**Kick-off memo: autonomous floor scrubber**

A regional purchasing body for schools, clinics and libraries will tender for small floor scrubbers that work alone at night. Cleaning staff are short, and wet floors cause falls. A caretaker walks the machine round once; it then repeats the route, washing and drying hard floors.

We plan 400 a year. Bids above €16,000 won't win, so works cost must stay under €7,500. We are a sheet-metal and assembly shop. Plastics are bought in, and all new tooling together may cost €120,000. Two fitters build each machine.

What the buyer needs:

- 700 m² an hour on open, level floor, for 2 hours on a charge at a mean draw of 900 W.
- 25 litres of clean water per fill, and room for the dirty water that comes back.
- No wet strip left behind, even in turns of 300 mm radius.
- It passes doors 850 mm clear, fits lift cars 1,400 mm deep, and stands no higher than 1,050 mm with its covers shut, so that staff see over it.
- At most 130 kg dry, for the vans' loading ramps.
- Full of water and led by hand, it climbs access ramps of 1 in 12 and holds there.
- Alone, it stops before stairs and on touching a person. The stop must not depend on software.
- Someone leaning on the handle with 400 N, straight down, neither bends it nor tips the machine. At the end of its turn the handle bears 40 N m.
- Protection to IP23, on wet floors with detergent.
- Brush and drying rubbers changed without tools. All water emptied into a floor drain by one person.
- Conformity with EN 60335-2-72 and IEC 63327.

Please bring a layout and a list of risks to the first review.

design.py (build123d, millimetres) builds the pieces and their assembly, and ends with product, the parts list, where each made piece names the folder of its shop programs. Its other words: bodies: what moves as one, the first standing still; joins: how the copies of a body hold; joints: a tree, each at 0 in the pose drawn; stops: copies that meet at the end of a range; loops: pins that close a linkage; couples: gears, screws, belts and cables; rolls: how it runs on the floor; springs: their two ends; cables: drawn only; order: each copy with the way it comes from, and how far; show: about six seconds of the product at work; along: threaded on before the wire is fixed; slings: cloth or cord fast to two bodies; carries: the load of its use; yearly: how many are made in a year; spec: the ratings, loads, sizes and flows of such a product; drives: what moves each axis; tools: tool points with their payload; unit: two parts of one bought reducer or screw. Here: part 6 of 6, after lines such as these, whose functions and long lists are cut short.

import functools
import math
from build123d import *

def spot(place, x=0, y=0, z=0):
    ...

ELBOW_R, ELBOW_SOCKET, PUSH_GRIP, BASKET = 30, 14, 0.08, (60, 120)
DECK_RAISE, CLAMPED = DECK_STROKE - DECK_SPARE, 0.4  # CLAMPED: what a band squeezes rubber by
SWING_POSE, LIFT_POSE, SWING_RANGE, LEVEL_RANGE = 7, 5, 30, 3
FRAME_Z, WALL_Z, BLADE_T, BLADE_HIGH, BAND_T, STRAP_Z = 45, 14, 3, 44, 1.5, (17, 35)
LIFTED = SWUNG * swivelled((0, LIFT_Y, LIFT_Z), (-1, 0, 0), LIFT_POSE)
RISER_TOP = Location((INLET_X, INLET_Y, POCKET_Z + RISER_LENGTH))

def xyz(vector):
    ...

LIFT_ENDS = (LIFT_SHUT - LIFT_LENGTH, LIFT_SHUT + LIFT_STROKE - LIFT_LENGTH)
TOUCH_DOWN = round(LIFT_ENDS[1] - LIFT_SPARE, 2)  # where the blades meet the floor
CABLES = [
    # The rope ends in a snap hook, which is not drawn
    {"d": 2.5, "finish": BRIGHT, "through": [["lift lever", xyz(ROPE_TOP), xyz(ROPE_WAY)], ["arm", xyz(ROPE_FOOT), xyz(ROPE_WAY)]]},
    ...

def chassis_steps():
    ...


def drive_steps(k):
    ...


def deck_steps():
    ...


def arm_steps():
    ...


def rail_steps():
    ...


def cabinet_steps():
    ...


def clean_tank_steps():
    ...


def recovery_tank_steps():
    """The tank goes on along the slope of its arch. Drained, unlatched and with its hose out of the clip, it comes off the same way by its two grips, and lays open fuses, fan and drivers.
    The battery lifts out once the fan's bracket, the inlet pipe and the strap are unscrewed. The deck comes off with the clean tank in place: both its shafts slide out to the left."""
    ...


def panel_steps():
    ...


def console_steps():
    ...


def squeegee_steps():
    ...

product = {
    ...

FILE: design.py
    # Rails. Battery, 25.6 V 80 Ah; the key switch enables its output. Three fuses on its plus terminal: 80 A to the contactors (10 mm2), 20 A to the charging socket (2.5 mm2), 10 A to the control board (1.5 mm2).
    # Switched rail, 25.6 V, 45 A at the motors' ratings and 84 A at their peaks: two contactors in series to the four 40 A drivers, in two chains of 10 mm2 with CAN pairs and the safe-torque-off core.
    # The board precharges it through 22 ohms and measures it before the contactors close. The chopper holds it under 31 V when the motors brake.
    # Logic rail, 25.6 V, 8 A: the board makes 5 V, and feeds its own power rail, 6 A, through two stop relays in series. Every feed that leaves it has a fuse of its own:
    # computer 3 A, console 1 A, drop sensors 0.5 A, stop chain 0.2 A, 5 V sensors 0.35 A, pump and valve 1.5 A, and brakes, contactors and torque enable 1.5 A.
    # Traction motors, 7 A and 18 A peak, with their encoders: drivers 1 and 2, one hybrid cable each. Brush motor, 17 A and 34 A peak: driver 3. Fan, 14 A: driver 4; its current tells a full tank.
    # Brakes, 0.2 A each: the board's power rail and a cable of their own; the drivers can't lift them. The brake button, while it is held, does so from the logic rail, so that a stopped robot can be pushed away.
    # Lift actuators, 2.5 A each: two bridges on the power rail. Pump and valve: low-side switches on it. Lamps: low-side switches. Speaker: its amplifier. Scanner, cameras and display: the computer.
    # The flow sensor's pulses reach the controller: with the tank empty, the cock shut or the strainer blocked, it lifts the brush and ends the run.
    # Stop chain: the stop button's first contact, the charging socket's contact, the rear drop sensors, both safety edges, the deck's drop sensors, both relays' coils, the button's second contact, the controller's permit.
    # A break anywhere opens both ends of the coils of brakes and contactors, takes the drivers' torque enable away, and drops actuators, pump and valve, all without software. The computer stays on.
    # Only the reset button pulls the relays in again, through the mirror contacts of both contactors; the controller reads the relays' break contacts, and tests the chain for shorts by 0.2 ms gaps in its feed.
    # Throttle (two opposed outputs and a neutral switch), steering sensor and speed knob have a 5 V plug of their own. They read 0.5 to 4.5 V; a broken wire is pulled to 0, and stops the robot.
    # These, the toggles, the sonar and the rear drop sensors reach the board by the terminal block and the harness in the conduit.
    # But for the battery's leads, the cores that go to one device and back are drawn as one cable
    "cables": CABLES,
    "order": [*chassis_steps(), *deck_steps(), *drive_steps(0), *drive_steps(1), *arm_steps(), *rail_steps(), *clean_tank_steps(), *cabinet_steps(), *panel_steps(), *console_steps(),
              *recovery_tank_steps(), *squeegee_steps()],
    "show": [{"move": {"deck lift": -DECK_RAISE, "squeegee swing": -SWING_POSE, "throttle": 10}, "seconds": 0.8},
             {"move": {"deck lift": 0, "squeegee lift": TOUCH_DOWN, "brush": 360, "fan": 1440}, "seconds": 1},
             {"move": {"roll": 450, "brush": 1800, "fan": 7200, "squeegee swing": 12, "steering": 12}, "seconds": 1.5, "steady": True},
             {"move": {"roll": 900, "brush": 3240, "fan": 12960, "squeegee swing": -24, "steering": -12}, "seconds": 1.5, "steady": True},
             {"move": {"deck lift": -DECK_RAISE, "squeegee lift": round(LIFT_ENDS[0], 2), "squeegee swing": 0, "steering": 0, "throttle": 0, "brush": 3600, "fan": 14400}, "seconds": 1.2}],
    "spec": {"grams": 100000, "volts": 25.6, "watts": 900, "run_hours": 2, "ip": 23,
             "loads": [{"on": "Handle loop-1", "newtons": 400, "way": [0, 0, -1]}, {"joint": "steering", "newton_metres": 40}],
             "flows": [{"of": "air", "bar": 0.1, "in": xyz(spot(LIFTED, 0, -485, FRAME_Z)), "out": xyz(spot(RISER_TOP, 0, ELBOW_R + 5, ELBOW_R)), "bore": 12}]},
}
